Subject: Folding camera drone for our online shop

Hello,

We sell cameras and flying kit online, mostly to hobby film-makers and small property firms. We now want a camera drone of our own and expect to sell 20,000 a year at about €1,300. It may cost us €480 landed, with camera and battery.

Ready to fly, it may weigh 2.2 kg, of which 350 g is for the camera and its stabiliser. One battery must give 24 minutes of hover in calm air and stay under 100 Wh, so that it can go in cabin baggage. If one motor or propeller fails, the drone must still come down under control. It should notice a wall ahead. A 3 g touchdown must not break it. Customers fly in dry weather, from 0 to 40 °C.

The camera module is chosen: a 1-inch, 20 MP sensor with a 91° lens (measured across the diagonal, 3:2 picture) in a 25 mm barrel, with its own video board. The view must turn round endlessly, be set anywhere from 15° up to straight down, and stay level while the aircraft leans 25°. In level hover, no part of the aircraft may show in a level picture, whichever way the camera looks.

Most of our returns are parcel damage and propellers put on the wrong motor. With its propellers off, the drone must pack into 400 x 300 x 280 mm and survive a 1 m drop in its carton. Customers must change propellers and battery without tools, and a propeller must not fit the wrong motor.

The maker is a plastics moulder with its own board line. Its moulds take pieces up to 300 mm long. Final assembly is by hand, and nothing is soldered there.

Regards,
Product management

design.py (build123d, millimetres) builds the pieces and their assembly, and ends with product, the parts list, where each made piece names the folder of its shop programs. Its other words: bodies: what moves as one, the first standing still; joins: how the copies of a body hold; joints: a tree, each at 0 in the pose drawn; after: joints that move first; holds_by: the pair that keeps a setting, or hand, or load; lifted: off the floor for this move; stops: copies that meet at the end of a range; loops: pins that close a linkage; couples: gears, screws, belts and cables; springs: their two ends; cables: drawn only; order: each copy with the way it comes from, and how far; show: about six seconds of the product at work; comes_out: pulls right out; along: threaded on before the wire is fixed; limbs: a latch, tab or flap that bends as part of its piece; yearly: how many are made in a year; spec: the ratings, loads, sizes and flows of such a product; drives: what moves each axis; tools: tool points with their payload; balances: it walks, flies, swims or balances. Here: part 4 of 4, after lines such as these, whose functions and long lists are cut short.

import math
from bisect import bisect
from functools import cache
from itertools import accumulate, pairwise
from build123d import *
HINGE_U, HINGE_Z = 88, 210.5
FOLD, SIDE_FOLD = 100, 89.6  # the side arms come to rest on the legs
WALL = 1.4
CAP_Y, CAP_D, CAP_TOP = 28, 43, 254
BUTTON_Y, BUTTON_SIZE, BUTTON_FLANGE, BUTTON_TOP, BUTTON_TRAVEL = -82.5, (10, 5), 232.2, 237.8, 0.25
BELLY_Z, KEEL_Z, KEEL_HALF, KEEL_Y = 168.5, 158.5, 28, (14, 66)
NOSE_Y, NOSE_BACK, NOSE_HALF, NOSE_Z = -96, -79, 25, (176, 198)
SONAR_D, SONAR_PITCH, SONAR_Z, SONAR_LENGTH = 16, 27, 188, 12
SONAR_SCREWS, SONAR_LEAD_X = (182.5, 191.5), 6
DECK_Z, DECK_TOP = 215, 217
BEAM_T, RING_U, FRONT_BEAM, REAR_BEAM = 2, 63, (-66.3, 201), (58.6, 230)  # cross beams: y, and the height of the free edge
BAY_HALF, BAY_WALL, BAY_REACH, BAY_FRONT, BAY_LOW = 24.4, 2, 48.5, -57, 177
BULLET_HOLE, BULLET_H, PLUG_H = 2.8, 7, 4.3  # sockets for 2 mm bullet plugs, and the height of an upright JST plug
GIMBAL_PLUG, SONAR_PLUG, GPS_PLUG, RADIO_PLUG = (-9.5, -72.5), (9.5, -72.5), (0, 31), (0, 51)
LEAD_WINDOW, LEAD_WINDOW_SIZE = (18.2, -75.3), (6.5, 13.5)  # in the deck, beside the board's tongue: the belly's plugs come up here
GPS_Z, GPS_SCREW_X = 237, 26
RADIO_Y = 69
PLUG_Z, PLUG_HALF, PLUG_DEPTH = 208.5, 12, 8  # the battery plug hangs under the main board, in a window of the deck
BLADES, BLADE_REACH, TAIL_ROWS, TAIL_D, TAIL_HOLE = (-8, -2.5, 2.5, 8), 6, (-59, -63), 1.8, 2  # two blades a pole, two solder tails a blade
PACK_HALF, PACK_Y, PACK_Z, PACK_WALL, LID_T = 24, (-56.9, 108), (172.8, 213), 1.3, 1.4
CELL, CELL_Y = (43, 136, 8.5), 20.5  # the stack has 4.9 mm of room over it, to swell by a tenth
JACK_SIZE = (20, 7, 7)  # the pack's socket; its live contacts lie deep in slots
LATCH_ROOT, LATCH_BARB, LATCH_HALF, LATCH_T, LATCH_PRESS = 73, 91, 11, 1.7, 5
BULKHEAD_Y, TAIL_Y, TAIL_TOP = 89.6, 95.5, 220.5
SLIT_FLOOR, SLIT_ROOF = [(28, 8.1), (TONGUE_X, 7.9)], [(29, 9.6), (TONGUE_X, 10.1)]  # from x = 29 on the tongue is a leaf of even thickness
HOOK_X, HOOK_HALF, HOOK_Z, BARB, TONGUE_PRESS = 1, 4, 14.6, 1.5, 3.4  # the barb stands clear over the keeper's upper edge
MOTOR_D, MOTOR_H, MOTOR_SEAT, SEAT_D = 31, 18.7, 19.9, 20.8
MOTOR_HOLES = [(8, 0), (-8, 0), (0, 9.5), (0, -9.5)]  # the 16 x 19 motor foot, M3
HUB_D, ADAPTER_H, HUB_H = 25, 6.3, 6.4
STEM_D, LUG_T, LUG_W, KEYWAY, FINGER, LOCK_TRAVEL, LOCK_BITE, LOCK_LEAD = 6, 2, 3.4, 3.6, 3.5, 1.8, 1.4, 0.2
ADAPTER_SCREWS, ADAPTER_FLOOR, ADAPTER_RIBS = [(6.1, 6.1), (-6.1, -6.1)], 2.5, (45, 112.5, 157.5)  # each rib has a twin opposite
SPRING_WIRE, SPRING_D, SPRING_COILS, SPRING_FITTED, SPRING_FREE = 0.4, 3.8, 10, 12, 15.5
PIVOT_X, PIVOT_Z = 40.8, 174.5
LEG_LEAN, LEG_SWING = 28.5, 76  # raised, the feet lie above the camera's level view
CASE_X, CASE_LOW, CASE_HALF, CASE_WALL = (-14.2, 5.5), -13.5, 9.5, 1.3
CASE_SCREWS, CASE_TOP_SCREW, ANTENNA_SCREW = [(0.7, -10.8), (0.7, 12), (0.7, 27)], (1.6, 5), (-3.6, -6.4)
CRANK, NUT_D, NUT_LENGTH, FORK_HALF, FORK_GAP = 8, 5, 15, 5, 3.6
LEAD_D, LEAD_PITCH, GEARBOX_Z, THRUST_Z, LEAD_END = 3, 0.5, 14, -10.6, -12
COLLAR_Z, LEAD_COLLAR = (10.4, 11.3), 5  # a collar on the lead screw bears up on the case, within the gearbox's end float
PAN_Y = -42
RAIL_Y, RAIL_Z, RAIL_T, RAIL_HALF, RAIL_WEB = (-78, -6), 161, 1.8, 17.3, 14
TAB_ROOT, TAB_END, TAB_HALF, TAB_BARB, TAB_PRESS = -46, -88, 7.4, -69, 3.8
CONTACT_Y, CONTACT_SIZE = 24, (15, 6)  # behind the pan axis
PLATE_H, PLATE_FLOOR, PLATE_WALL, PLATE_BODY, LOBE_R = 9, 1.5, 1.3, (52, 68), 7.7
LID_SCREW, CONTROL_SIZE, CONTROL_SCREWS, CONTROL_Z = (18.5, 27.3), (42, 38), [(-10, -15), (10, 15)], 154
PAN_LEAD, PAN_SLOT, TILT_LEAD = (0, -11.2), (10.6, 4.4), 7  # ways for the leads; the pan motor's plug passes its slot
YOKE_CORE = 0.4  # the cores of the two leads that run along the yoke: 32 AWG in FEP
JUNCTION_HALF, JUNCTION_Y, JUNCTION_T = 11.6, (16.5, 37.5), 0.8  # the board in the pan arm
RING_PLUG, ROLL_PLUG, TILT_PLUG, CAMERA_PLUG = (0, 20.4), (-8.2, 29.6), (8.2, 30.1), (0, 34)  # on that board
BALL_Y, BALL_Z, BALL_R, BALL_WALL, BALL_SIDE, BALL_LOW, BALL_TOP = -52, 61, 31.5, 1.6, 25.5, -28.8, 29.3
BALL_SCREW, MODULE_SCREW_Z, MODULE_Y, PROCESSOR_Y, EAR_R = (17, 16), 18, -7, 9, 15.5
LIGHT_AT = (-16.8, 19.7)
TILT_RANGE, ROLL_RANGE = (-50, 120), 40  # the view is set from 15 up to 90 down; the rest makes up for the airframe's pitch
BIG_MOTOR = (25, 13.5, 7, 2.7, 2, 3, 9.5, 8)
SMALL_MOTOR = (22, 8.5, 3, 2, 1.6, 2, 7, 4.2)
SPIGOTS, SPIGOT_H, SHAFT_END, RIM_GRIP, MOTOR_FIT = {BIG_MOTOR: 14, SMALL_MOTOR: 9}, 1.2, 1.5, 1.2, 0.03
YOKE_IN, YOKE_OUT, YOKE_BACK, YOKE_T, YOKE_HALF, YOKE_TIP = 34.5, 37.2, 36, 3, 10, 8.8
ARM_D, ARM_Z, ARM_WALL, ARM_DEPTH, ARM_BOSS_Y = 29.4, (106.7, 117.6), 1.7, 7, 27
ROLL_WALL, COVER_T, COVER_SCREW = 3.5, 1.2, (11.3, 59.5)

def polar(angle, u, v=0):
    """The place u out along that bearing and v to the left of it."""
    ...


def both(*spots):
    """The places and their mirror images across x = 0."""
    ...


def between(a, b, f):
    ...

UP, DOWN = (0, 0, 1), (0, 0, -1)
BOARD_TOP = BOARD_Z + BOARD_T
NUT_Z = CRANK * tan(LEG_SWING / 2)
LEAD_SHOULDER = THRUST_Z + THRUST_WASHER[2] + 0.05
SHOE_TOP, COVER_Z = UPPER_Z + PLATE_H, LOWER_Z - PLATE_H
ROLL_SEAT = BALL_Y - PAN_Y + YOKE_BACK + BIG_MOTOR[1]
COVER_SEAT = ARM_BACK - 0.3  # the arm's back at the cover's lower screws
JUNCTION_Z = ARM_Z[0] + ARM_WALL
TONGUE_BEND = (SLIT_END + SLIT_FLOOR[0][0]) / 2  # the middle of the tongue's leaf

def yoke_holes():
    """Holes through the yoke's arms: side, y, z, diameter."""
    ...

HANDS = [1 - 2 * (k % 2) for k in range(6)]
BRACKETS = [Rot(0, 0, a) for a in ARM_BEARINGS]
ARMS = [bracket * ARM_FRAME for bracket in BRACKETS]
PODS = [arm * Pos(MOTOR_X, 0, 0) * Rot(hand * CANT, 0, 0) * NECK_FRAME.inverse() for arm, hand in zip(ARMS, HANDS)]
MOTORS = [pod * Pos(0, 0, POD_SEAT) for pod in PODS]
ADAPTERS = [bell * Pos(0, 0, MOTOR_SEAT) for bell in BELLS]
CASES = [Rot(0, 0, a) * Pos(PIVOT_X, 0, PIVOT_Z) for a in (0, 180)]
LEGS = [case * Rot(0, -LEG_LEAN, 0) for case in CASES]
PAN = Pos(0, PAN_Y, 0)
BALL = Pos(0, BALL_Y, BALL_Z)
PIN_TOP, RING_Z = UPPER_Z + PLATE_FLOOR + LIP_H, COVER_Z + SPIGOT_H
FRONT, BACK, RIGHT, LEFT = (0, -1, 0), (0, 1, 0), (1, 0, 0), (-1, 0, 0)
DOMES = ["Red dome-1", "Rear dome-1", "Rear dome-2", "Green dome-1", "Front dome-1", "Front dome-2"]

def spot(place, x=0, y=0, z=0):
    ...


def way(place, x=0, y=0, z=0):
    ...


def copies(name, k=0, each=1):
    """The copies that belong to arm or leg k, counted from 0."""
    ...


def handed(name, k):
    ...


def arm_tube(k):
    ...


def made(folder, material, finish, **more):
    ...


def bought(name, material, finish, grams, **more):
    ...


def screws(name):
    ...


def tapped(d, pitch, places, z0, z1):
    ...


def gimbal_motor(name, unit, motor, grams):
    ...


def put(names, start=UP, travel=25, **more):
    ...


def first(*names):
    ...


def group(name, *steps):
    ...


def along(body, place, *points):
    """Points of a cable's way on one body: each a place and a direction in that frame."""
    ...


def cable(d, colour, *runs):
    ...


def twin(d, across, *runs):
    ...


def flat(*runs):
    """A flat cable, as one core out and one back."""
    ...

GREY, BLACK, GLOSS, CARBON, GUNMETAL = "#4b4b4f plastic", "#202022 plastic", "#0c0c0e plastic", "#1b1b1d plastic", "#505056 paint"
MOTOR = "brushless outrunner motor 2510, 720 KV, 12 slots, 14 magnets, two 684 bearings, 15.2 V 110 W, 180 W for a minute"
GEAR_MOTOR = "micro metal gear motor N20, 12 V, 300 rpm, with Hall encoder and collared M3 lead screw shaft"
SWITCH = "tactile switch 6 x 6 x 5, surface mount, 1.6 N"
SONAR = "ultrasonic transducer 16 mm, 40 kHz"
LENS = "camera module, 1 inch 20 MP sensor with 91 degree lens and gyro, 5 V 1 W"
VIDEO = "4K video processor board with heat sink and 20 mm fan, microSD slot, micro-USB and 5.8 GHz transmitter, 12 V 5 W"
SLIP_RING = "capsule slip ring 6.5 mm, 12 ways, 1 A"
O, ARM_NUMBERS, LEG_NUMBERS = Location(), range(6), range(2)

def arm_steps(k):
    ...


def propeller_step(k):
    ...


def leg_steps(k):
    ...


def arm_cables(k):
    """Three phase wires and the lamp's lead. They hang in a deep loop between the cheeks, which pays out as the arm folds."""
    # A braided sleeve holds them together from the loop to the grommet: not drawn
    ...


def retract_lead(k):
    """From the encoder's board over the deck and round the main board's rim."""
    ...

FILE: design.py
def side_cables(s):
    """One pole of the pack, and an antenna's lead."""
    gap, x, pole = -CASE_HALF - 0.85, s * (PIVOT_X + ANTENNA_SCREW[0]), s * BLADES[-1]
    return [cable(3.3, "red" if s > 0 else "black", along("battery", O, ((pole, CELL_Y - CELL[1] / 2 - 3, 190), (0, -1, 3)),
                                                          ((pole, PACK_Y[0] + 4, PLUG_Z - JACK_SIZE[2] / 2), UP))),
            cable(1.1, "black", along("frame", O, ((s * 12, RADIO_Y, DECK_TOP + 2), UP), ((s * 20.5, 64.5, 232), (s, -0.7, 0)),
                                      ((s * 51, 43, 230), (s, -0.7, -0.4)), ((s * 60.7, 35, DECK_TOP - 1), DOWN),
                                      ((s * 54, 20, 203), (-s * 0.4, -1, -0.4)), ((s * 50, 0, 198.5), FRONT),
                                      ((s * 45.5, -12, 197), (-s, -0.3, -0.2)), ((x, gap, 188), DOWN),
                                      ((x, gap, PIVOT_Z + ANTENNA_SCREW[1] + 2.5), DOWN)))]


def hull_cables():
    contacts, under, over = PAN_Y + CONTACT_Y, BELLY_Z + WALL + 1, BOARD_TOP + PLUG_H + 1.5

    def from_below(plug):
        """Up through the deck's window, and over into a plug on the board's tongue."""
        s = math.copysign(1, plug[0])
        window = (s * LEAD_WINDOW[0], LEAD_WINDOW[1])
        return [((*window, DECK_Z - 4), UP), ((*window, over), UP), ((*between(window, plug, 0.5), over + 4.5), (-s, 0.3, 0)), ((*plug, over), DOWN),
                ((*plug, BOARD_TOP), DOWN)]

    # The satellite receiver's lead lies in a loop, so that it is plugged in while the roof is held above
    slack = [((-5, 34, over + 3.5), (-1, 1, 0)), ((-7, 40, over + 3.5), (0.5, 1, 0)), ((2, 43, over + 3.5), RIGHT), ((17, 34, over + 5), (0.4, -1, 0.2))]
    return [*twin(0.8, (1, 1, 0), along("frame", O, ((SONAR_LEAD_X, NOSE_Y + SONAR_LENGTH + 1, SONAR_Z - 1), BACK),
                                        ((SONAR_LEAD_X + 3, NOSE_BACK + 3, SONAR_Z + 6), (0.6, 0.1, 1)), *from_below(SONAR_PLUG))),
            *twin(0.8, (1, 1, 0.5), along("frame", O, ((*GPS_PLUG, BOARD_TOP), UP), ((*GPS_PLUG, over - 1), UP), *slack,
                                          ((8, CAP_Y, GPS_Z - 1.2), LEFT))),
            *twin(0.8, RIGHT, along("frame", O, ((*RADIO_PLUG, BOARD_TOP), UP), ((*RADIO_PLUG, over), UP), ((0, REAR_BEAM[0], REAR_BEAM[1] + 3), BACK),
                                    ((0, RADIO_Y - 2, DECK_TOP + 4.5), DOWN))),
            *twin(1, (1, -0.5, 0), along("frame", O, ((0, contacts, RAIL_Z + RAIL_T + 1), (0, -0.4, 1)), ((0, contacts - 12, under), FRONT),
                                         ((0, BAY_FRONT - 2, under), FRONT), ((-7, LEAD_WINDOW[1] + 3, under + 12), (-0.5, -0.3, 1)),
                                         *from_below(GIMBAL_PLUG)))]


def gimbal_cables():
    # The leads are loose cores: twelve from the slip ring, seven to each motor and six to the camera. Those of 0.6 mm make bundles of 1.8 to 2.4;
    # the tilt motor's and the camera's make bundles of 1.2, which pass behind the ball and under the side cap, taped flat to the yoke.
    # The tilt motor's plug has an eighth, empty way, so that no two plugs of the arm's board fit each other's header.
    # Those that pass a grommet are threaded before their contacts are pushed into the plug. Two cores of each are drawn
    floor, behind, inside, outside = JUNCTION_Z + 1, ROLL_SEAT + ROLL_WALL + 2.1, YOKE_BACK - YOKE_T - 0.7, YOKE_OUT + 1.25
    board, across = JUNCTION_Z + JUNCTION_T, (0.3, 0, 1)

    def spare(start, r, end):
        """A turn of spare lead inside the bellows, so that it is plugged in before the shoe goes on."""
        turn = [((*polar(a, r), CONTROL_Z - 11 - a / 45), (*polar(a + 90, r), -0.25 * r)) for a in (-20, 90, 200)]
        return along("mount", PAN, ((*start, CONTROL_Z), DOWN), ((*start, CONTROL_Z - PLUG_H), DOWN), *turn, ((*start, end + 1), DOWN),
                     ((*start, end), DOWN))

    def trough(plug, x, z):
        """From a plug on the arm's board down the pan arm, and in through the roll motor's seat at that height."""
        top = board + PLUG_H + 0.4
        return along("pan arm", PAN, ((*plug, board), UP), ((*plug, top), UP), ((plug[0], plug[1] + 2.1, top + 2.1), BACK),
                     ((0.8 * plug[0], behind - 2.5, ARM_Z[0] + 2), (0, 0.5, -1)), ((4 * x, behind, 96), DOWN), ((2 * x, behind, z + 6), DOWN),
                     ((x, behind, z + 2.2), DOWN), ((x, behind - 2.2, z), FRONT), ((x, ROLL_SEAT, z), FRONT))

    def yoke(s):
        """Out of the roll motor and along the inside of one arm."""
        return along("yoke", BALL, ((s * 0.8, inside + 2.2, 0), FRONT), ((s * 3, inside, 0), (s, 0, 0)), ((s * 15, inside, 3), (s, 0, 0)),
                     ((s * 20.3, 29.2, 3), (s * 0.62, -0.78, 0)), ((s * 31.6, 14.5, 3), (s * 0.55, -0.8, 0)))

    return [*flat(along("mount", PAN, ((0, CONTACT_Y, SHOE_TOP - PLATE_FLOOR - 1), DOWN), ((0, CONTACT_Y - 3, CONTROL_Z - 1.6), FRONT),
                        ((0, CONTROL_SIZE[1] / 2 - 3, CONTROL_Z - 0.5), FRONT))),
            *twin(0.6, across, spare(PAN_LEAD, 12, COVER_Z)), *twin(0.6, across, spare((0, 0), 6.5, RING_Z + 3)),
            *twin(0.6, RIGHT, along("pan arm", PAN, ((0, 0, RING_Z - 13), DOWN), ((0, 2.8, floor), BACK), ((0, BIG_MOTOR[0] / 2, floor), BACK),
                                    ((*RING_PLUG, board + 0.5), BACK))),
            *twin(0.6, across, trough(ROLL_PLUG, -0.3, BALL_Z + BIG_MOTOR[6])),
            *twin(YOKE_CORE, across, trough(TILT_PLUG, 0.8, BALL_Z), yoke(1),
                  along("yoke", BALL, ((YOKE_IN - 1, SMALL_MOTOR[0] / 2 - 0.4, 3), (0.4, -1, 0)))),
            *twin(YOKE_CORE, across, trough(CAMERA_PLUG, -0.8, BALL_Z), yoke(-1),
                  along("yoke", BALL, ((2.6 - YOKE_IN, TILT_LEAD + 3, 1.4), (0, -1, -0.4)), ((0.4 - YOKE_IN, TILT_LEAD + 0.3, 0), LEFT),
                        ((2 - outside, TILT_LEAD + 0.5, 0), LEFT), ((-outside, TILT_LEAD - 1.5, 0), FRONT), ((-outside, 1.5, 0), FRONT),
                        ((2 - outside, -0.5, 0), RIGHT)),
                  along("camera", BALL, ((2 - BALL_SIDE, 0, 0), RIGHT), ((-11, PROCESSOR_Y - 2.6, 0), RIGHT))),
            *flat(along("camera", BALL, ((6, MODULE_Y + 5, 0), BACK), ((6, PROCESSOR_Y - 4, 0), BACK))),
            *twin(0.5, UP, along("camera", BALL, ((LIGHT_AT[0], -12, LIGHT_AT[1]), BACK), ((-10, PROCESSOR_Y - 1.2, 19), BACK)))]


THRUST = 8
LANDING = 2.9  # newton metres at a leg's pivot, set down at 3 g on slippery ground
SCREW_TURNS = 2 * NUT_Z / LEAD_PITCH * 360
ROTOR_ON = [f"rotor {k + 1}" for k in ARM_NUMBERS]

product = {
    "name": "Six-rotor camera drone",
    "yearly": 20000,
    "balances": True,
    "pieces": {
        "Frame": made("frame", "PA6-GF30", BLACK), "Top shell": made("top_shell", "PC-ABS", GREY),
        "Bottom shell": made("bottom_shell", "PC-ABS", GREY),
        "Top panel": made("top_panel", "PC-ABS", GLOSS), "Power button": made("power_button", "PC-ABS", BLACK),
        "Sonar nose": made("sonar_nose", "PC-ABS", GREY),
        "Battery case": made("battery_case", "PC-ABS V0", GREY), "Battery lid": made("battery_lid", "PC-ABS V0", GREY),
        "Keeper": made("keeper", "stainless steel 304", "stainless steel"),
        "Arm sleeve": made("arm_sleeve", "PA6-GF30", GREY), "Motor pod": made("motor_pod", "PA6-GF30", GREY),
        "Red dome": made("lamp_dome", "PC", "#f0503c plastic"), "Green dome": made("lamp_dome", "PC", "#3cdc5a plastic"),
        "Front dome": made("lamp_dome", "PC", "#b9c8f5 plastic"), "Rear dome": made("lamp_dome", "PC", "#b487f0 plastic"),
        "Adapter A": made("adapter_a", "PA6-GF30", BLACK), "Adapter B": made("adapter_b", "PA6-GF30", BLACK),
        "Lock button": made("lock_button", "acetal (POM)", BLACK), "Lock spring": made("lock_spring", "stainless steel 304", "stainless steel"),
        "Propeller A": made("propeller_a", "PA6-GF30", "#2c2c2f plastic"), "Propeller B": made("propeller_b", "PA6-GF30", "#2c2c2f plastic"),
        "Retract base": made("retract_base", "PA6-GF30", BLACK), "Retract cover": made("retract_cover", "PA6-GF30", BLACK),
        "Trunnion": made("trunnion", "PA6-GF30", BLACK), "T-joint": made("t_joint", "PA6-GF30", BLACK),
        "Lead nut": made("lead_nut", "brass C360", "brass"), "Leg pivot": made("leg_pivot", "brass C260", "brass"),
        "Foot": made("foot", "foam", "black foam"),
        "Gimbal rail": made("gimbal_rail", "PA6-GF30", BLACK), "Gimbal shoe": made("gimbal_shoe", "PA6-GF30", BLACK),
        "Damper plate": made("damper_plate", "PC-ABS", "#2c2c2f plastic"), "Pan cover": made("pan_cover", "PC-ABS", GREY),
        "Damper": made("damper", "silicone", "black rubber"), "Bellows": made("bellows", "silicone", "black rubber"),
        "Port cover": made("port_cover", "silicone", "black rubber"), "Drop pin": made("drop_pin", "acetal (POM)", BLACK),
        "Pan arm": made("pan_arm", "aluminium A380", GUNMETAL,
                        threads=[*tapped(2, 0.4, [(0, ARM_BOSS_Y)], ARM_Z[1], ARM_Z[1] - 4),
                                 *[{"male": False, "d": 2, "pitch": 0.4, "from": [x, COVER_SEAT, z], "to": [x, COVER_SEAT - 3.5, z]}
                                   for x, z in both(COVER_SCREW)]]),
        "Yoke": made("yoke", "aluminium A380", GUNMETAL,
                     threads=[{"male": False, "d": d, "pitch": 0.35, "from": [s * YOKE_OUT, y, z], "to": [s * YOKE_IN, y, z]}
                              for s, y, z, d in yoke_holes() if d == 1.6]), "Arm cover": made("arm_cover", "PC-ABS", GREY),
        "Idler": made("idler", "stainless steel 303", "stainless steel"), "Side cap": made("side_cap", "PC-ABS", GREY),
        "Camera front": made("camera_front", "PC-ABS", "#28282b plastic"), "Camera rear": made("camera_rear", "PC-ABS", "#28282b plastic"),
        "Lens ring": made("lens_ring", "aluminium 6061-T6", "aluminium"), "Balance plate": made("balance_plate", "steel DC01", "zinc steel"),
        "Main board": made("main_board", "FR4", "black plastic"), "Autopilot board": made("autopilot_board", "FR4", "black plastic"),
        "Lamp board": made("lamp_board", "FR4", "white plastic"), "Arm board": made("arm_board", "FR4", "green plastic"),
        "Sonar board": made("sonar_board", "FR4", "green plastic"), "Gimbal board": made("gimbal_board", "FR4", "green plastic"),
        **{name: bought(f"carbon fibre tube 12 x 10 x 143, drilled for a {hand}-hand cant", "carbon fibre", CARBON, 7.6)
           for name, hand in (("Arm tube", "right"), ("Arm tube B", "left"))},
        "Leg tube": bought("carbon fibre tube 12 x 10 x 167, drilled", "carbon fibre", CARBON, 8.9),
        "Skid tube": bought("carbon fibre tube 10 x 8 x 244, drilled", "carbon fibre", CARBON, 10.6),
        "Motor base": bought(MOTOR, "aluminium", "black anodised", 6, threads=tapped(3, 0.5, MOTOR_HOLES, 0, 3.5)),
        "Motor windings": bought(MOTOR, "copper on silicon steel", "copper", 24), "Motor bearing": bought(MOTOR, "steel", "steel", 1),
        "Motor bell": bought(MOTOR, "aluminium and steel", "black anodised", 21, threads=tapped(2, 0.4, ADAPTER_SCREWS, MOTOR_SEAT, 16.6)),
        "Gear motor": bought(GEAR_MOTOR, "steel", "zinc steel", 9.5),
        "Lead screw": bought(GEAR_MOTOR, "steel", "steel", 2,
                             threads=[{"male": True, "d": LEAD_D, "pitch": LEAD_PITCH, "from": [0, 0, COLLAR_Z[0] - GEARBOX_Z - 0.5],
                                       "to": [0, 0, LEAD_SHOULDER - GEARBOX_Z]}]),
        **gimbal_motor("Gimbal", "hollow shaft gimbal motor 2106 with magnetic encoder, 12 V 0.06 N m", BIG_MOTOR, 30),
        **gimbal_motor("Tilt", "hollow shaft gimbal motor 1804 with magnetic encoder, 12 V 0.03 N m", SMALL_MOTOR, 12),
        "Slip ring": bought(SLIP_RING, "pa6", "black plastic", 3), "Slip ring core": bought(SLIP_RING, "brass", "brass", 1),
        "Lens": bought(LENS, "aluminium and glass", "#38383b paint", 62), "Front glass": bought(LENS, "glass", "#05080a plastic", 4),
        "Video board": bought(VIDEO, "aluminium and FR4", "aluminium", 36), "Camera fan": bought(VIDEO, "PBT", "black plastic", 3),
        "Status light": bought("green LED 2 mm with light pipe and lead", "PC", "#50d070 plastic", 0.1),
        "Sonar": bought(SONAR, "aluminium", "chrome", 2), "Sonar horn": bought(SONAR, "aluminium", "brass", 0.1),
        "Sonar grille": bought(SONAR, "ABS", "black plastic", 0.3),
        "Satellite receiver": bought("GNSS receiver with 25 mm patch antenna and compass, 5 V 0.2 W", "FR4 and ceramic", "#c8b496 plastic", 19),
        "Radio receiver": bought("2.4 GHz control receiver, two antenna sockets, separate arming output, 5 V 0.5 W", "FR4", "zinc steel", 6),
        "Wire grommet": bought("rubber grommet 10 x 7 x 5", "rubber", "black rubber", 0.3),
        "Pivot clip": bought("push-on retaining clip for a 4 mm shaft", "spring steel", "blackened steel", 0.05),
        "Lead grommet": bought("rubber grommet 3 x 2.2 x 3.5", "rubber", "black rubber", 0.02),
        "Cable grommet": bought("rubber grommet 6 x 4.8 x 3.5", "rubber", "black rubber", 0.05),
        "Antenna": bought("2.4 GHz rod antenna with coaxial lead", "TPE", BLACK, 2),
        "Power switch": bought(SWITCH, "pa6", "black plastic", 0.25), "Switch plunger": bought(SWITCH, "pom", "grey plastic", 0.03),
        "Board socket": bought("pin header, female 2x10, 2 mm pitch, 4.3 mm high, surface mount", "phosphor bronze", "black plastic", 0.6),
        "Board header": bought("pin header 2x10, 2 mm pitch, surface mount", "brass", "black plastic", 0.5),
        "Cell": bought("lithium polymer pouch cell 8.5 x 43 x 136, 3.8 V 6000 mAh 12 C, protected by the guard board", "lithium polymer", "aluminium",
                       126), "Pack guard": bought("4S protection and balance board 60 A with thermistor and fuse", "FR4", "green plastic", 12),
        "Battery plug": bought("blade battery plug, right-angle, board mount, 4 ways, 60 A", "pa6", "black plastic", 8),
        "Battery socket": bought("blade battery socket with recessed contacts, 4 ways, 60 A", "pa6", "black plastic", 5),
        "Spring contacts": bought("spring pin block, 6 ways, 2 A", "pa6", "brass", 1),
        "Contact pads": bought("contact pad block, 6 ways, 2 A", "pa6", "brass", 0.8),
        "Idler bearing": {"bought": "BEARING 695"}, "Idler race": {"bought": "BEARING 695"},
        "Hinge pin": bought("dowel pin 3 x 26, knurled for 2 mm at one end", "stainless steel", "steel", 1.4),
        "Roll stop": bought("hardened dowel pin 3 m6 x 20, steel, ISO 8734", "hardened steel, 60 HRC", "steel", 1.1),
        "Tilt stop": bought("hardened dowel pin 2 m6 x 10, steel, ISO 8734", "hardened steel, 60 HRC", "steel", 0.25),
        **{f"{n} rivet": bought("blind rivet 2.4 x 6, dome, aluminium, grip 2 to 4", "aluminium AlMg3.5", "black anodised", 0.18, set=True)
           for n in ("Sleeve", "Pod", "Skid")},
        "Leg nut": screws("ISO10511 M2"), "Thrust washer": {"bought": "ISO7089 M2"},
        "Drop washer": bought("large washer 2 x 10 x 0.8", "steel", "zinc steel", 0.47),
        **{f"{n} screw": screws("TAPPING 2.2x9.5") for n in ("Shell", "Balance")},
        **{f"{n} screw": screws("TAPPING 2.2x6.5") for n in ("Board", "Autopilot", "Receiver", "Keeper", "Dome", "Retract", "Rail")},
        **{f"{n} screw": screws("TAPPING 1.7x5") for n in ("Sonar", "Lid", "Gimbal board")},
        **{f"{n} screw": screws("TAPPING 1.7x7") for n in ("Antenna", "Camera")},
        **{f"{n} screw": screws("TAPPING 1.7x6") for n in ("Module", "Drop")}, "Case screw": screws("TAPPING 1.7x12"),
        # Every screw that goes into metal has a nylon locking patch
        "Motor screw": screws("ISO7380 M3x5"), **{f"{n} screw": screws("ISO7045 M2x4") for n in ("Stator", "Cover")},
        "Adapter screw": screws("ISO7045 M2x5"), "Leg bolt": screws("ISO7045 M2x18"),
        "Tilt stator screw": bought("pan head screw M1.6 x 5 with captive washer", "steel", "blackened steel", 0.13,
                                    threads=[{"male": True, "d": 1.6, "pitch": 0.35, "from": [0, 0, 0], "to": [0, 0, -4.7]}]),
        **{f"{n} screw": screws("ISO10642 M2x6") for n in ("Pan", "Roll stator")}, "Roll screw": screws("ISO10642 M2x5"),
        **{f"{n} screw": screws("ISO7045 M1.6x4") for n in ("Tilt", "Cap")},
    },
    "bodies": {
        "frame": ["Frame-1"],
        "power button": ["Power button-1", "Switch plunger-1"],
        "battery": ["Battery case-1", "Battery lid-1", *copies("Cell", 0, 4), "Pack guard-1", "Battery socket-1"],
        **{f"arm {k + 1}": [DOMES[k], arm_tube(k),
                            *[c for name, each in (("Arm sleeve", 1), ("Wire grommet", 1), ("Sleeve rivet", 1), ("Motor pod", 1),
                                                   ("Pod rivet", 1), ("Motor base", 1), ("Motor windings", 1), ("Motor bearing", 2),
                                                   ("Motor screw", 4), ("Lamp board", 1), ("Dome screw", 2)) for c in copies(name, k, each)]]
           for k in ARM_NUMBERS},
        **{f"rotor {k + 1}": [f"Motor bell-{k + 1}", handed("Adapter", k), handed("Propeller", k), *copies("Adapter screw", k, 2),
                              f"Lock spring-{k + 1}"] for k in ARM_NUMBERS},
        **{f"lock {k + 1}": [f"Lock button-{k + 1}"] for k in ARM_NUMBERS},
        **{f"leg {k + 1}": [c for name, each in (("Trunnion", 1), ("Leg tube", 1), ("Leg bolt", 2), ("Leg nut", 2), ("T-joint", 1), ("Skid tube", 1),
                                                 ("Skid rivet", 2), ("Foot", 2)) for c in copies(name, k, each)] for k in LEG_NUMBERS},
        **{f"screw {k + 1}": [f"Lead screw-{k + 1}"] for k in LEG_NUMBERS},
        **{f"nut {k + 1}": [f"Lead nut-{k + 1}"] for k in LEG_NUMBERS},
        "mount": ["Gimbal shoe-1", "Contact pads-1", "Gimbal board-1", *copies("Gimbal board screw", 0, 2), *copies("Damper plate", 0, 2),
                  *copies("Lid screw", 0, 8), *copies("Damper", 0, 4), "Bellows-1", *copies("Drop pin", 0, 2), *copies("Drop washer", 0, 2),
                  *copies("Drop screw", 0, 2), "Pan cover-1", "Slip ring-1", "Gimbal base-1", "Gimbal windings-1", "Gimbal encoder-1",
                  *copies("Gimbal bearing", 0, 2), *copies("Stator screw", 0, 3)],
        "pan arm": ["Pan arm-1", "Lead grommet-1", "Cable grommet-1", "Gimbal rotor-1", "Slip ring core-1", *copies("Pan screw", 0, 3), "Arm cover-1",
                    "Arm board-1", *copies("Cover screw", 0, 3), "Roll stop-1", "Gimbal base-2", "Gimbal windings-2", "Gimbal encoder-2",
                    *copies("Gimbal bearing", 1, 2), *copies("Roll stator screw", 0, 3)],
        "yoke": ["Yoke-1", "Lead grommet-2", "Lead grommet-3", "Cable grommet-2", "Gimbal rotor-2", *copies("Roll screw", 0, 3), "Tilt base-1",
                 "Tilt windings-1", "Tilt encoder-1", *copies("Tilt bearing", 0, 2), *copies("Tilt stator screw", 0, 2), "Idler-1", "Idler race-1",
                 "Tilt stop-1", *copies("Side cap", 0, 2), *copies("Cap screw", 0, 4)],
        "camera": ["Camera rear-1", "Camera front-1", "Tilt rotor-1", *copies("Tilt screw", 0, 2), "Idler bearing-1", *copies("Camera screw", 0, 4),
                   "Lens ring-1", "Lens-1", "Front glass-1", "Video board-1", "Camera fan-1", "Port cover-1", *copies("Module screw", 0, 4),
                   "Status light-1", *copies("Balance plate", 0, 2), *copies("Balance screw", 0, 2)],
    },

    "joins": [
        ["Top panel-1", "Top shell-1", "glue"], ["Sonar nose-1", "Bottom shell-1", "glue"], ["Radio receiver-1", "Frame-1", "glue"],
        ["Power switch-1", "Main board-1", "solder"], ["Battery plug-1", "Main board-1", "solder"], ["Power button-1", "Switch plunger-1", "rests"],
        *[join for n in (1, 2) for join in ([f"Sonar-{n}", "Sonar board-1", "solder"], [f"Board socket-{n}", "Main board-1", "solder"],
                                            [f"Board header-{n}", "Autopilot board-1", "solder"])],
        ["Battery lid-1", "Battery case-1", "weld"], ["Cell-1", "Battery case-1", "glue"],
        *[[f"Cell-{n + 1}", f"Cell-{n}", "glue"] for n in (1, 2, 3)], ["Pack guard-1", "Cell-2", "glue"],
        ["Battery socket-1", "Battery case-1", "glue"],
        *[join for k in ARM_NUMBERS for join in ([f"Hinge pin-{k + 1}", "Frame-1", "press"], [arm_tube(k), f"Arm sleeve-{k + 1}", "glue"],
                                                 [arm_tube(k), f"Motor pod-{k + 1}", "glue"],
                                                 [f"Wire grommet-{k + 1}", arm_tube(k), "press"],
                                                 *[[f"{n} rivet-{k + 1}", arm_tube(k), "stake"] for n in ("Sleeve", "Pod")])],
        *[join for k in LEG_NUMBERS
          for join in ([f"Pivot clip-{k + 1}", f"Leg pivot-{k + 1}", "press"], [f"Skid tube-{k + 1}", f"T-joint-{k + 1}", "glue"],
                                                 *[[foot, f"Skid tube-{k + 1}", "press"] for foot in copies("Foot", k, 2)],
                                                 *[[rivet, f"Skid tube-{k + 1}", "stake"] for rivet in copies("Skid rivet", k, 2)])],
        ["Spring contacts-1", "Gimbal rail-1", "glue"], ["Contact pads-1", "Gimbal shoe-1", "glue"], ["Slip ring-1", "Gimbal base-1", "glue"],
        ["Arm board-1", "Pan arm-1", "glue"],  # on insulating tape
        ["Slip ring core-1", "Gimbal rotor-1", "glue"], ["Drop pin-1", "Damper-3", "rests"], ["Drop pin-2", "Damper-2", "rests"],
        *[[soft, plate, "snap"] for soft in (*copies("Damper", 0, 4), "Bellows-1") for plate in copies("Damper plate", 0, 2)],
        ["Roll stop-1", "Pan arm-1", "press"], ["Tilt stop-1", "Yoke-1", "press"], ["Idler-1", "Yoke-1", "press"],
        ["Idler race-1", "Idler-1", "press"], ["Idler bearing-1", "Camera rear-1", "press"],
        *[[f"{name} grommet-{n}", link, "press"] for name in ("Lead", "Cable") for n, link in ((1, "Pan arm-1"), (2, "Yoke-1"))],
        ["Lead grommet-3", "Idler-1", "press"], ["Port cover-1", "Camera rear-1", "press"], ["Camera fan-1", "Video board-1", "glue"],
        ["Front glass-1", "Lens-1", "glue"], ["Lens ring-1", "Camera front-1", "glue"], ["Status light-1", "Camera front-1", "glue"],
    ],
    "joints": [
        *[{"name": f"fold {k + 1}", "type": "hinge", "on": "frame", "moves": f"arm {k + 1}", "at": spot(BRACKETS[k], HINGE_U, 0, HINGE_Z),
           "axis": way(BRACKETS[k], y=1), "range": [0, FOLD if k % 3 else SIDE_FOLD],
           "after": {f"tongue {k + 1}": TONGUE_PRESS}, "holds_by": [f"Arm sleeve-{k + 1}", f"Keeper-{k + 1}"]} for k in ARM_NUMBERS],
        *[{"name": f"rotor {k + 1}", "type": "hinge", "on": f"arm {k + 1}", "moves": f"rotor {k + 1}", "at": spot(MOTORS[k]),
           "axis": way(MOTORS[k], z=HANDS[k])} for k in ARM_NUMBERS],
        *[{"name": f"lock {k + 1}", "type": "slide", "on": f"rotor {k + 1}", "moves": f"lock {k + 1}", "at": spot(ADAPTERS[k], z=ADAPTER_H),
           "axis": way(ADAPTERS[k], z=-1), "range": [0, LOCK_TRAVEL]} for k in ARM_NUMBERS],
        *[joint for k in LEG_NUMBERS for joint in (
            {"name": f"leg {k + 1}", "type": "hinge", "on": "frame", "moves": f"leg {k + 1}", "at": spot(CASES[k]), "axis": way(CASES[k], y=-1),
             "range": [0, LEG_SWING], "lifted": True},
            {"name": f"nut {k + 1}", "type": "slide", "on": "frame", "moves": f"nut {k + 1}", "at": spot(CASES[k], -CRANK, 0, NUT_Z), "axis": DOWN,
             "range": [0, 2 * NUT_Z], "lifted": True},
            {"name": f"screw {k + 1}", "type": "hinge", "on": "frame", "moves": f"screw {k + 1}", "at": spot(CASES[k], -CRANK, 0, GEARBOX_Z),
             "axis": UP, "range": [0, SCREW_TURNS], "lifted": True})],
        {"name": "power button", "type": "slide", "on": "frame", "moves": "power button", "at": [0, BUTTON_Y, BUTTON_TOP - 2], "axis": DOWN,
         "range": [0, BUTTON_TRAVEL], "holds_by": "hand"},
        {"name": "battery", "type": "slide", "on": "frame", "moves": "battery", "at": [0, 0, PLUG_Z], "axis": BACK, "range": [0, 160],
         "comes_out": True, "after": {"battery latch": LATCH_PRESS}},
        {"name": "mount", "type": "slide", "on": "frame", "moves": "mount", "at": [0, PAN_Y, RAIL_Z], "axis": FRONT, "range": [0, 75],
         "comes_out": True, "after": {"rail tab": TAB_PRESS}},
        {"name": "pan", "type": "hinge", "on": "mount", "moves": "pan arm", "at": [0, PAN_Y, COVER_Z], "axis": UP},
        {"name": "roll", "type": "hinge", "on": "pan arm", "moves": "yoke", "at": [0, PAN_Y + ROLL_SEAT, BALL_Z], "axis": BACK,
         "range": [-ROLL_RANGE, ROLL_RANGE]},
        {"name": "tilt", "type": "hinge", "on": "yoke", "moves": "camera", "at": [0, BALL_Y, BALL_Z], "axis": RIGHT, "range": list(TILT_RANGE)},
    ],
    "limbs": [
        *[{"name": f"tongue {k + 1}", "of": f"Arm sleeve-{k + 1}", "box": [[-4, -12, SLIT_FLOOR[0][1] + 0.3], [TONGUE_BEND, 12, 18]],
           "at": spot(ARMS[k], TONGUE_BEND, 0, SLIT_ROOF[0][1]), "axis": way(ARMS[k], y=-1), "range": [0, TONGUE_PRESS]} for k in ARM_NUMBERS],
        {"name": "battery latch", "of": "Battery lid-1",
         "box": [[-LATCH_HALF - 0.3, LATCH_ROOT + 1, PACK_Z[1] - 0.5], [LATCH_HALF + 0.3, PACK_Y[1] - 4.2, TAIL_TOP + 1]],
         "at": [0, LATCH_ROOT + 1, PACK_Z[1] + LID_T / 2], "axis": LEFT, "range": [0, LATCH_PRESS]},
        {"name": "rail tab", "of": "Gimbal rail-1", "box": [[-TAB_HALF - 0.5, TAB_END - 1, RAIL_Z - 3], [TAB_HALF + 0.5, TAB_ROOT - 1, RAIL_Z + 5]],
         "at": [0, TAB_ROOT - 1, RAIL_Z + RAIL_T / 2], "axis": LEFT, "range": [0, TAB_PRESS]},
    ],
    "stops": [*[stop for k in ARM_NUMBERS for stop in ({"joint": f"fold {k + 1}", "at": 0, "between": [f"Arm sleeve-{k + 1}", "Frame-1"]},
                                                        {"joint": f"fold {k + 1}", "at": FOLD, "between": [f"Arm sleeve-{k + 1}", "Bottom shell-1"]}
                                                        if k % 3 else {"joint": f"fold {k + 1}", "at": SIDE_FOLD,
                                                                       "between": [DOMES[k], f"Leg bolt-{2 * (k // 3) + 2}"]})]],
    "loops": [{"between": [f"leg {k + 1}", f"nut {k + 1}"], "type": "slot", "at": spot(CASES[k], -CRANK, 0, NUT_Z), "axis": BACK,
               "along": way(CASES[k], -CRANK, 0, NUT_Z)} for k in LEG_NUMBERS],
    "couples": [{"follows": f"nut {k + 1}", "drive": f"screw {k + 1}", "ratio": LEAD_PITCH / 360,
                 "between": [f"Lead nut-{k + 1}", f"Lead screw-{k + 1}"]} for k in LEG_NUMBERS],
    "springs": [{"copy": f"Lock spring-{k + 1}", "from": [f"rotor {k + 1}", spot(ADAPTERS[k])],
                 "to": [f"lock {k + 1}", spot(ADAPTERS[k], z=SPRING_FITTED)]} for k in ARM_NUMBERS],
    "drives": [
        *[{"joint": f"rotor {k + 1}", "by": [f"Motor base-{k + 1}", f"Motor bell-{k + 1}"], "rated": 0.09, "peak": 0.16, "speed": 46800}
          for k in ARM_NUMBERS],
        *[{"joint": f"screw {k + 1}", "by": [f"Gear motor-{k + 1}", f"Lead screw-{k + 1}"], "rated": 0.025, "peak": 0.04, "speed": 1800}
          for k in LEG_NUMBERS],
        {"joint": "pan", "by": ["Gimbal base-1", "Gimbal rotor-1"], "rated": 0.03, "peak": 0.06, "speed": 180},
        {"joint": "roll", "by": ["Gimbal base-2", "Gimbal rotor-2"], "rated": 0.03, "peak": 0.06, "speed": 120},
        {"joint": "tilt", "by": ["Tilt base-1", "Tilt rotor-1"], "rated": 0.015, "peak": 0.025, "speed": 120},
    ],
    "tools": [{"on": "Gimbal rail-1", "at": [0, PAN_Y, RAIL_Z], "payload_kg": 0.35}],
    # 15.2 V, 57 A at most: the 4S pack, through its 60 A guard, its socket and the blade plug that is soldered to the main board. The power button
    # starts the converters, which then hold themselves on; the pack is pulled to isolate them.
    #   Rotors: six speed controllers on the main board, each behind a 15 A fuse and a shunt, by which it holds its draw to 9 A (full thrust takes
    #   8.6) and its phases to 12 A (0.16 N m). Three 20 AWG silicone wires an arm end in 2 mm bullet plugs. The controllers run sensorless
    #   against a star point, and their stop command shuts the gates.
    #   Lockout: each controller's gate drivers are supplied through a latch of their own, which starts off. The receiver's arming output, by its
    #   own core, and the autopilot must both be on to close it. Both must be off to open it while the rotor turns; once the motor's phases have
    #   shown no voltage for two seconds, either is enough.
    #   The cells' tabs are welded in series on the guard board, which also has their balance taps: not drawn
    # 12 V, 3 A: a step-down converter on the main board.
    #   Retract motors, 0.25 A each at stall: an H-bridge each, by a six-core lead that also brings back the motor's encoder. The autopilot counts
    #   the 25 turns of a stroke, slows over the last one and stops short of the track's end; if the count stands still, it cuts the bridge and warns.
    #   Gimbal, 2 A at most: by three cores a pole and the rail's spring contacts to the gimbal board, which has three drivers of 0.5 A, the
    #   encoders' inputs and their 3.3 V converter. The pan motor has its own lead; the roll and tilt motors and the camera (0.5 A) plug into the
    #   arm's board, below the slip ring.
    # 5 V, 0.5 A, for flight: a second converter, for the autopilot (by its headers), the speed controllers, and the satellite and radio receivers.
    # 5 V, 1.7 A, for the rest: a third, for the sonar board, the retracts' encoders, the beeper and the six colour lamps. Each lamp takes its colour
    # from its arm's speed controller, by the third core of its lead.
    "cables": [*[c for k in ARM_NUMBERS for c in arm_cables(k)], *[c for k in LEG_NUMBERS for c in retract_lead(k)], *side_cables(1), *side_cables(-1),
               *hull_cables(), *gimbal_cables()],
    "order": [
        *[step for k in ARM_NUMBERS for step in arm_steps(k)], *[step for k in LEG_NUMBERS for step in leg_steps(k)],
        group("sonar", first("Sonar board-1"), put(["Sonar-1", "Sonar horn-1", "Sonar grille-1"], FRONT),
              put(["Sonar-2", "Sonar horn-2", "Sonar grille-2"], FRONT), put("Sonar nose-1", FRONT), put(copies("Sonar screw", 0, 2), BACK)),
        group("rail", first("Gimbal rail-1"), put("Spring contacts-1")),
        group("belly", first("Bottom shell-1"), put("@rail", DOWN), put(copies("Rail screw", 0, 4), UP, 60), put("@sonar", FRONT)),
        group("roof", first("Top shell-1"), put("Top panel-1", DOWN), put("Power button-1", DOWN), put("Satellite receiver-1", DOWN, 30),
              put(copies("Receiver screw", 0, 2), DOWN)),
        group("board", first("Main board-1"), put(["Power switch-1", "Switch plunger-1"]), put(copies("Board socket", 0, 2)),
              put("Battery plug-1", DOWN)),
        group("autopilot", first("Autopilot board-1"), put(copies("Board header", 0, 2), DOWN)),
        group("battery", first("Battery case-1"), *[put(c, UP, 45) for c in copies("Cell", 0, 4)], put("Pack guard-1", UP, 45), put("Battery socket-1"),
              put("Battery lid-1")),
        group("face", first("Camera front-1"), put("Lens ring-1", FRONT), put("Status light-1", BACK), put(["Lens-1", "Front glass-1"], BACK, 35),
              put(copies("Module screw", 0, 2), BACK)),
        group("camera", first("Camera rear-1"),
              put(["Tilt base-1", "Tilt windings-1", "Tilt encoder-1", *copies("Tilt bearing", 0, 2), "Tilt rotor-1"], RIGHT),
              put(copies("Tilt screw", 0, 2), LEFT, 8), put(["Idler bearing-1", "Idler race-1"], LEFT),
              put("Balance plate-1", FRONT, 45), put("Balance plate-2", FRONT, 45), put(copies("Balance screw", 0, 2), FRONT),
              put(["Video board-1", "Camera fan-1"], FRONT, 45), put(copies("Module screw", 1, 2), FRONT), put("@face", FRONT),
              put(copies("Camera screw", 0, 4), BACK, 30), put("Port cover-1", DOWN, 8)),
        group("yoke", first("Yoke-1"), put("Lead grommet-2", LEFT, 8), put("Cable grommet-2", BACK, 8),
              put(["Gimbal base-2", "Gimbal windings-2", "Gimbal encoder-2", *copies("Gimbal bearing", 1, 2), "Gimbal rotor-2"], BACK),
              put(copies("Roll screw", 0, 3), FRONT), {"put": ["@camera"], "path": [[-SPIGOT_H - 0.2, 0, 0], [0, -50, 0]]},
              put(copies("Tilt stator screw", 0, 2), RIGHT), put("Idler-1", LEFT), put("Lead grommet-3", LEFT, 8), put("Tilt stop-1", LEFT),
              put("Side cap-1", RIGHT), put("Side cap-2", LEFT), put(copies("Cap screw", 0, 2), RIGHT), put(copies("Cap screw", 1, 2), LEFT)),
        group("shoe", first("Gimbal shoe-1"), put("Contact pads-1", DOWN), put("Gimbal board-1", DOWN),
              put(copies("Gimbal board screw", 0, 2), DOWN)),
        group("pan motor", first("Gimbal base-1", "Gimbal windings-1", "Gimbal encoder-1", *copies("Gimbal bearing", 0, 2), "Gimbal rotor-1"),
              put(["Slip ring-1", "Slip ring core-1"])),
        group("pan", first("Pan arm-1"), put(["Lead grommet-1", "Cable grommet-1"], BACK), put("Arm board-1"), put("@pan motor"),
              put(copies("Pan screw", 0, 3), DOWN), put("@yoke", FRONT, 60), put(copies("Roll stator screw", 0, 3), BACK),
              put("Roll stop-1", BACK), put("Arm cover-1", BACK), put("Cover screw-1"), put(["Cover screw-2", "Cover screw-3"], BACK),
              put("Pan cover-1"), put(copies("Stator screw", 0, 3))),
        group("gimbal", first("Damper plate-2"), put([*copies("Damper", 0, 4), "Bellows-1"]), put("Damper plate-1"),
              put(copies("Drop pin", 0, 2), UP, 35), put(copies("Drop washer", 0, 2), DOWN), put(copies("Drop screw", 0, 2), DOWN),
              put("@pan", DOWN), put(copies("Lid screw", 1, 4), DOWN, 10), put("@shoe"), put(copies("Lid screw", 0, 4))),
        first("Frame-1"), *[step for k in ARM_NUMBERS
                            for step in (put(f"@arm {k + 1}", way(ARMS[k], 1)), put(f"Hinge pin-{k + 1}", way(BRACKETS[k], y=1), 28))],
        put(copies("Keeper", 0, 6)), put(copies("Keeper screw", 0, 12)), put("Radio receiver-1"), put("@belly", DOWN, 60),
        put("@retract 1", DOWN, 60), put("@retract 2", DOWN, 60), put(copies("Retract screw", 0, 4)), put(copies("Antenna", 0, 2), FRONT, 10),
        put(copies("Antenna screw", 0, 2), FRONT, 10),
        put("@board", UP, 30), put(copies("Board screw", 0, 5)), put("@autopilot"), put(copies("Autopilot screw", 0, 2)),
        # Every lead is plugged in now, from above
        put("@roof", UP, 40), put(copies("Shell screw", 0, 8), DOWN, 30),
        *[step for k in LEG_NUMBERS for step in (put(f"@leg {k + 1}", way(LEGS[k], z=-1)), put(f"Leg bolt-{2 * k + 1}", way(LEGS[k], 1)),
                                                 put(f"Leg nut-{2 * k + 1}", way(LEGS[k], -1), 3))],
        put("@gimbal", FRONT, 90), put("@battery", BACK, 170),
        *[propeller_step(k) for k in ARM_NUMBERS],
    ],
    "show": [
        {"move": {name: 720 for name in ROTOR_ON}, "seconds": 1, "steady": True},
        {"move": {**{name: 2160 for name in ROTOR_ON}, "screw 1": SCREW_TURNS, "screw 2": SCREW_TURNS}, "seconds": 2, "steady": True},
        {"move": {**{name: 3600 for name in ROTOR_ON}, "pan": 180, "tilt": 70, "roll": 25}, "seconds": 2, "steady": True},
        {"move": {**{name: 5040 for name in ROTOR_ON}, "pan": 360, "tilt": 0, "roll": 0, "screw 1": 0, "screw 2": 0}, "seconds": 2, "steady": True},
    ],
    "spec": {"grams": 2000, "volts": 15.2, "watts": 190, "run_hours": 0.4,  # in hover
             "loads": [{"on": f"Motor pod-{k + 1}", "newtons": THRUST, "way": way(PODS[k], z=1), "at": spot(MOTORS[k])} for k in (0, 1)]
             + [{"joint": "leg 1", "newton_metres": LANDING}],
             "work": [{"drive": f"screw {k + 1}", "by": "motor", "out": f"leg {k + 1}", "travel": LEG_SWING, "newtons": 110, "rated": 25}
                      for k in LEG_NUMBERS]},
}
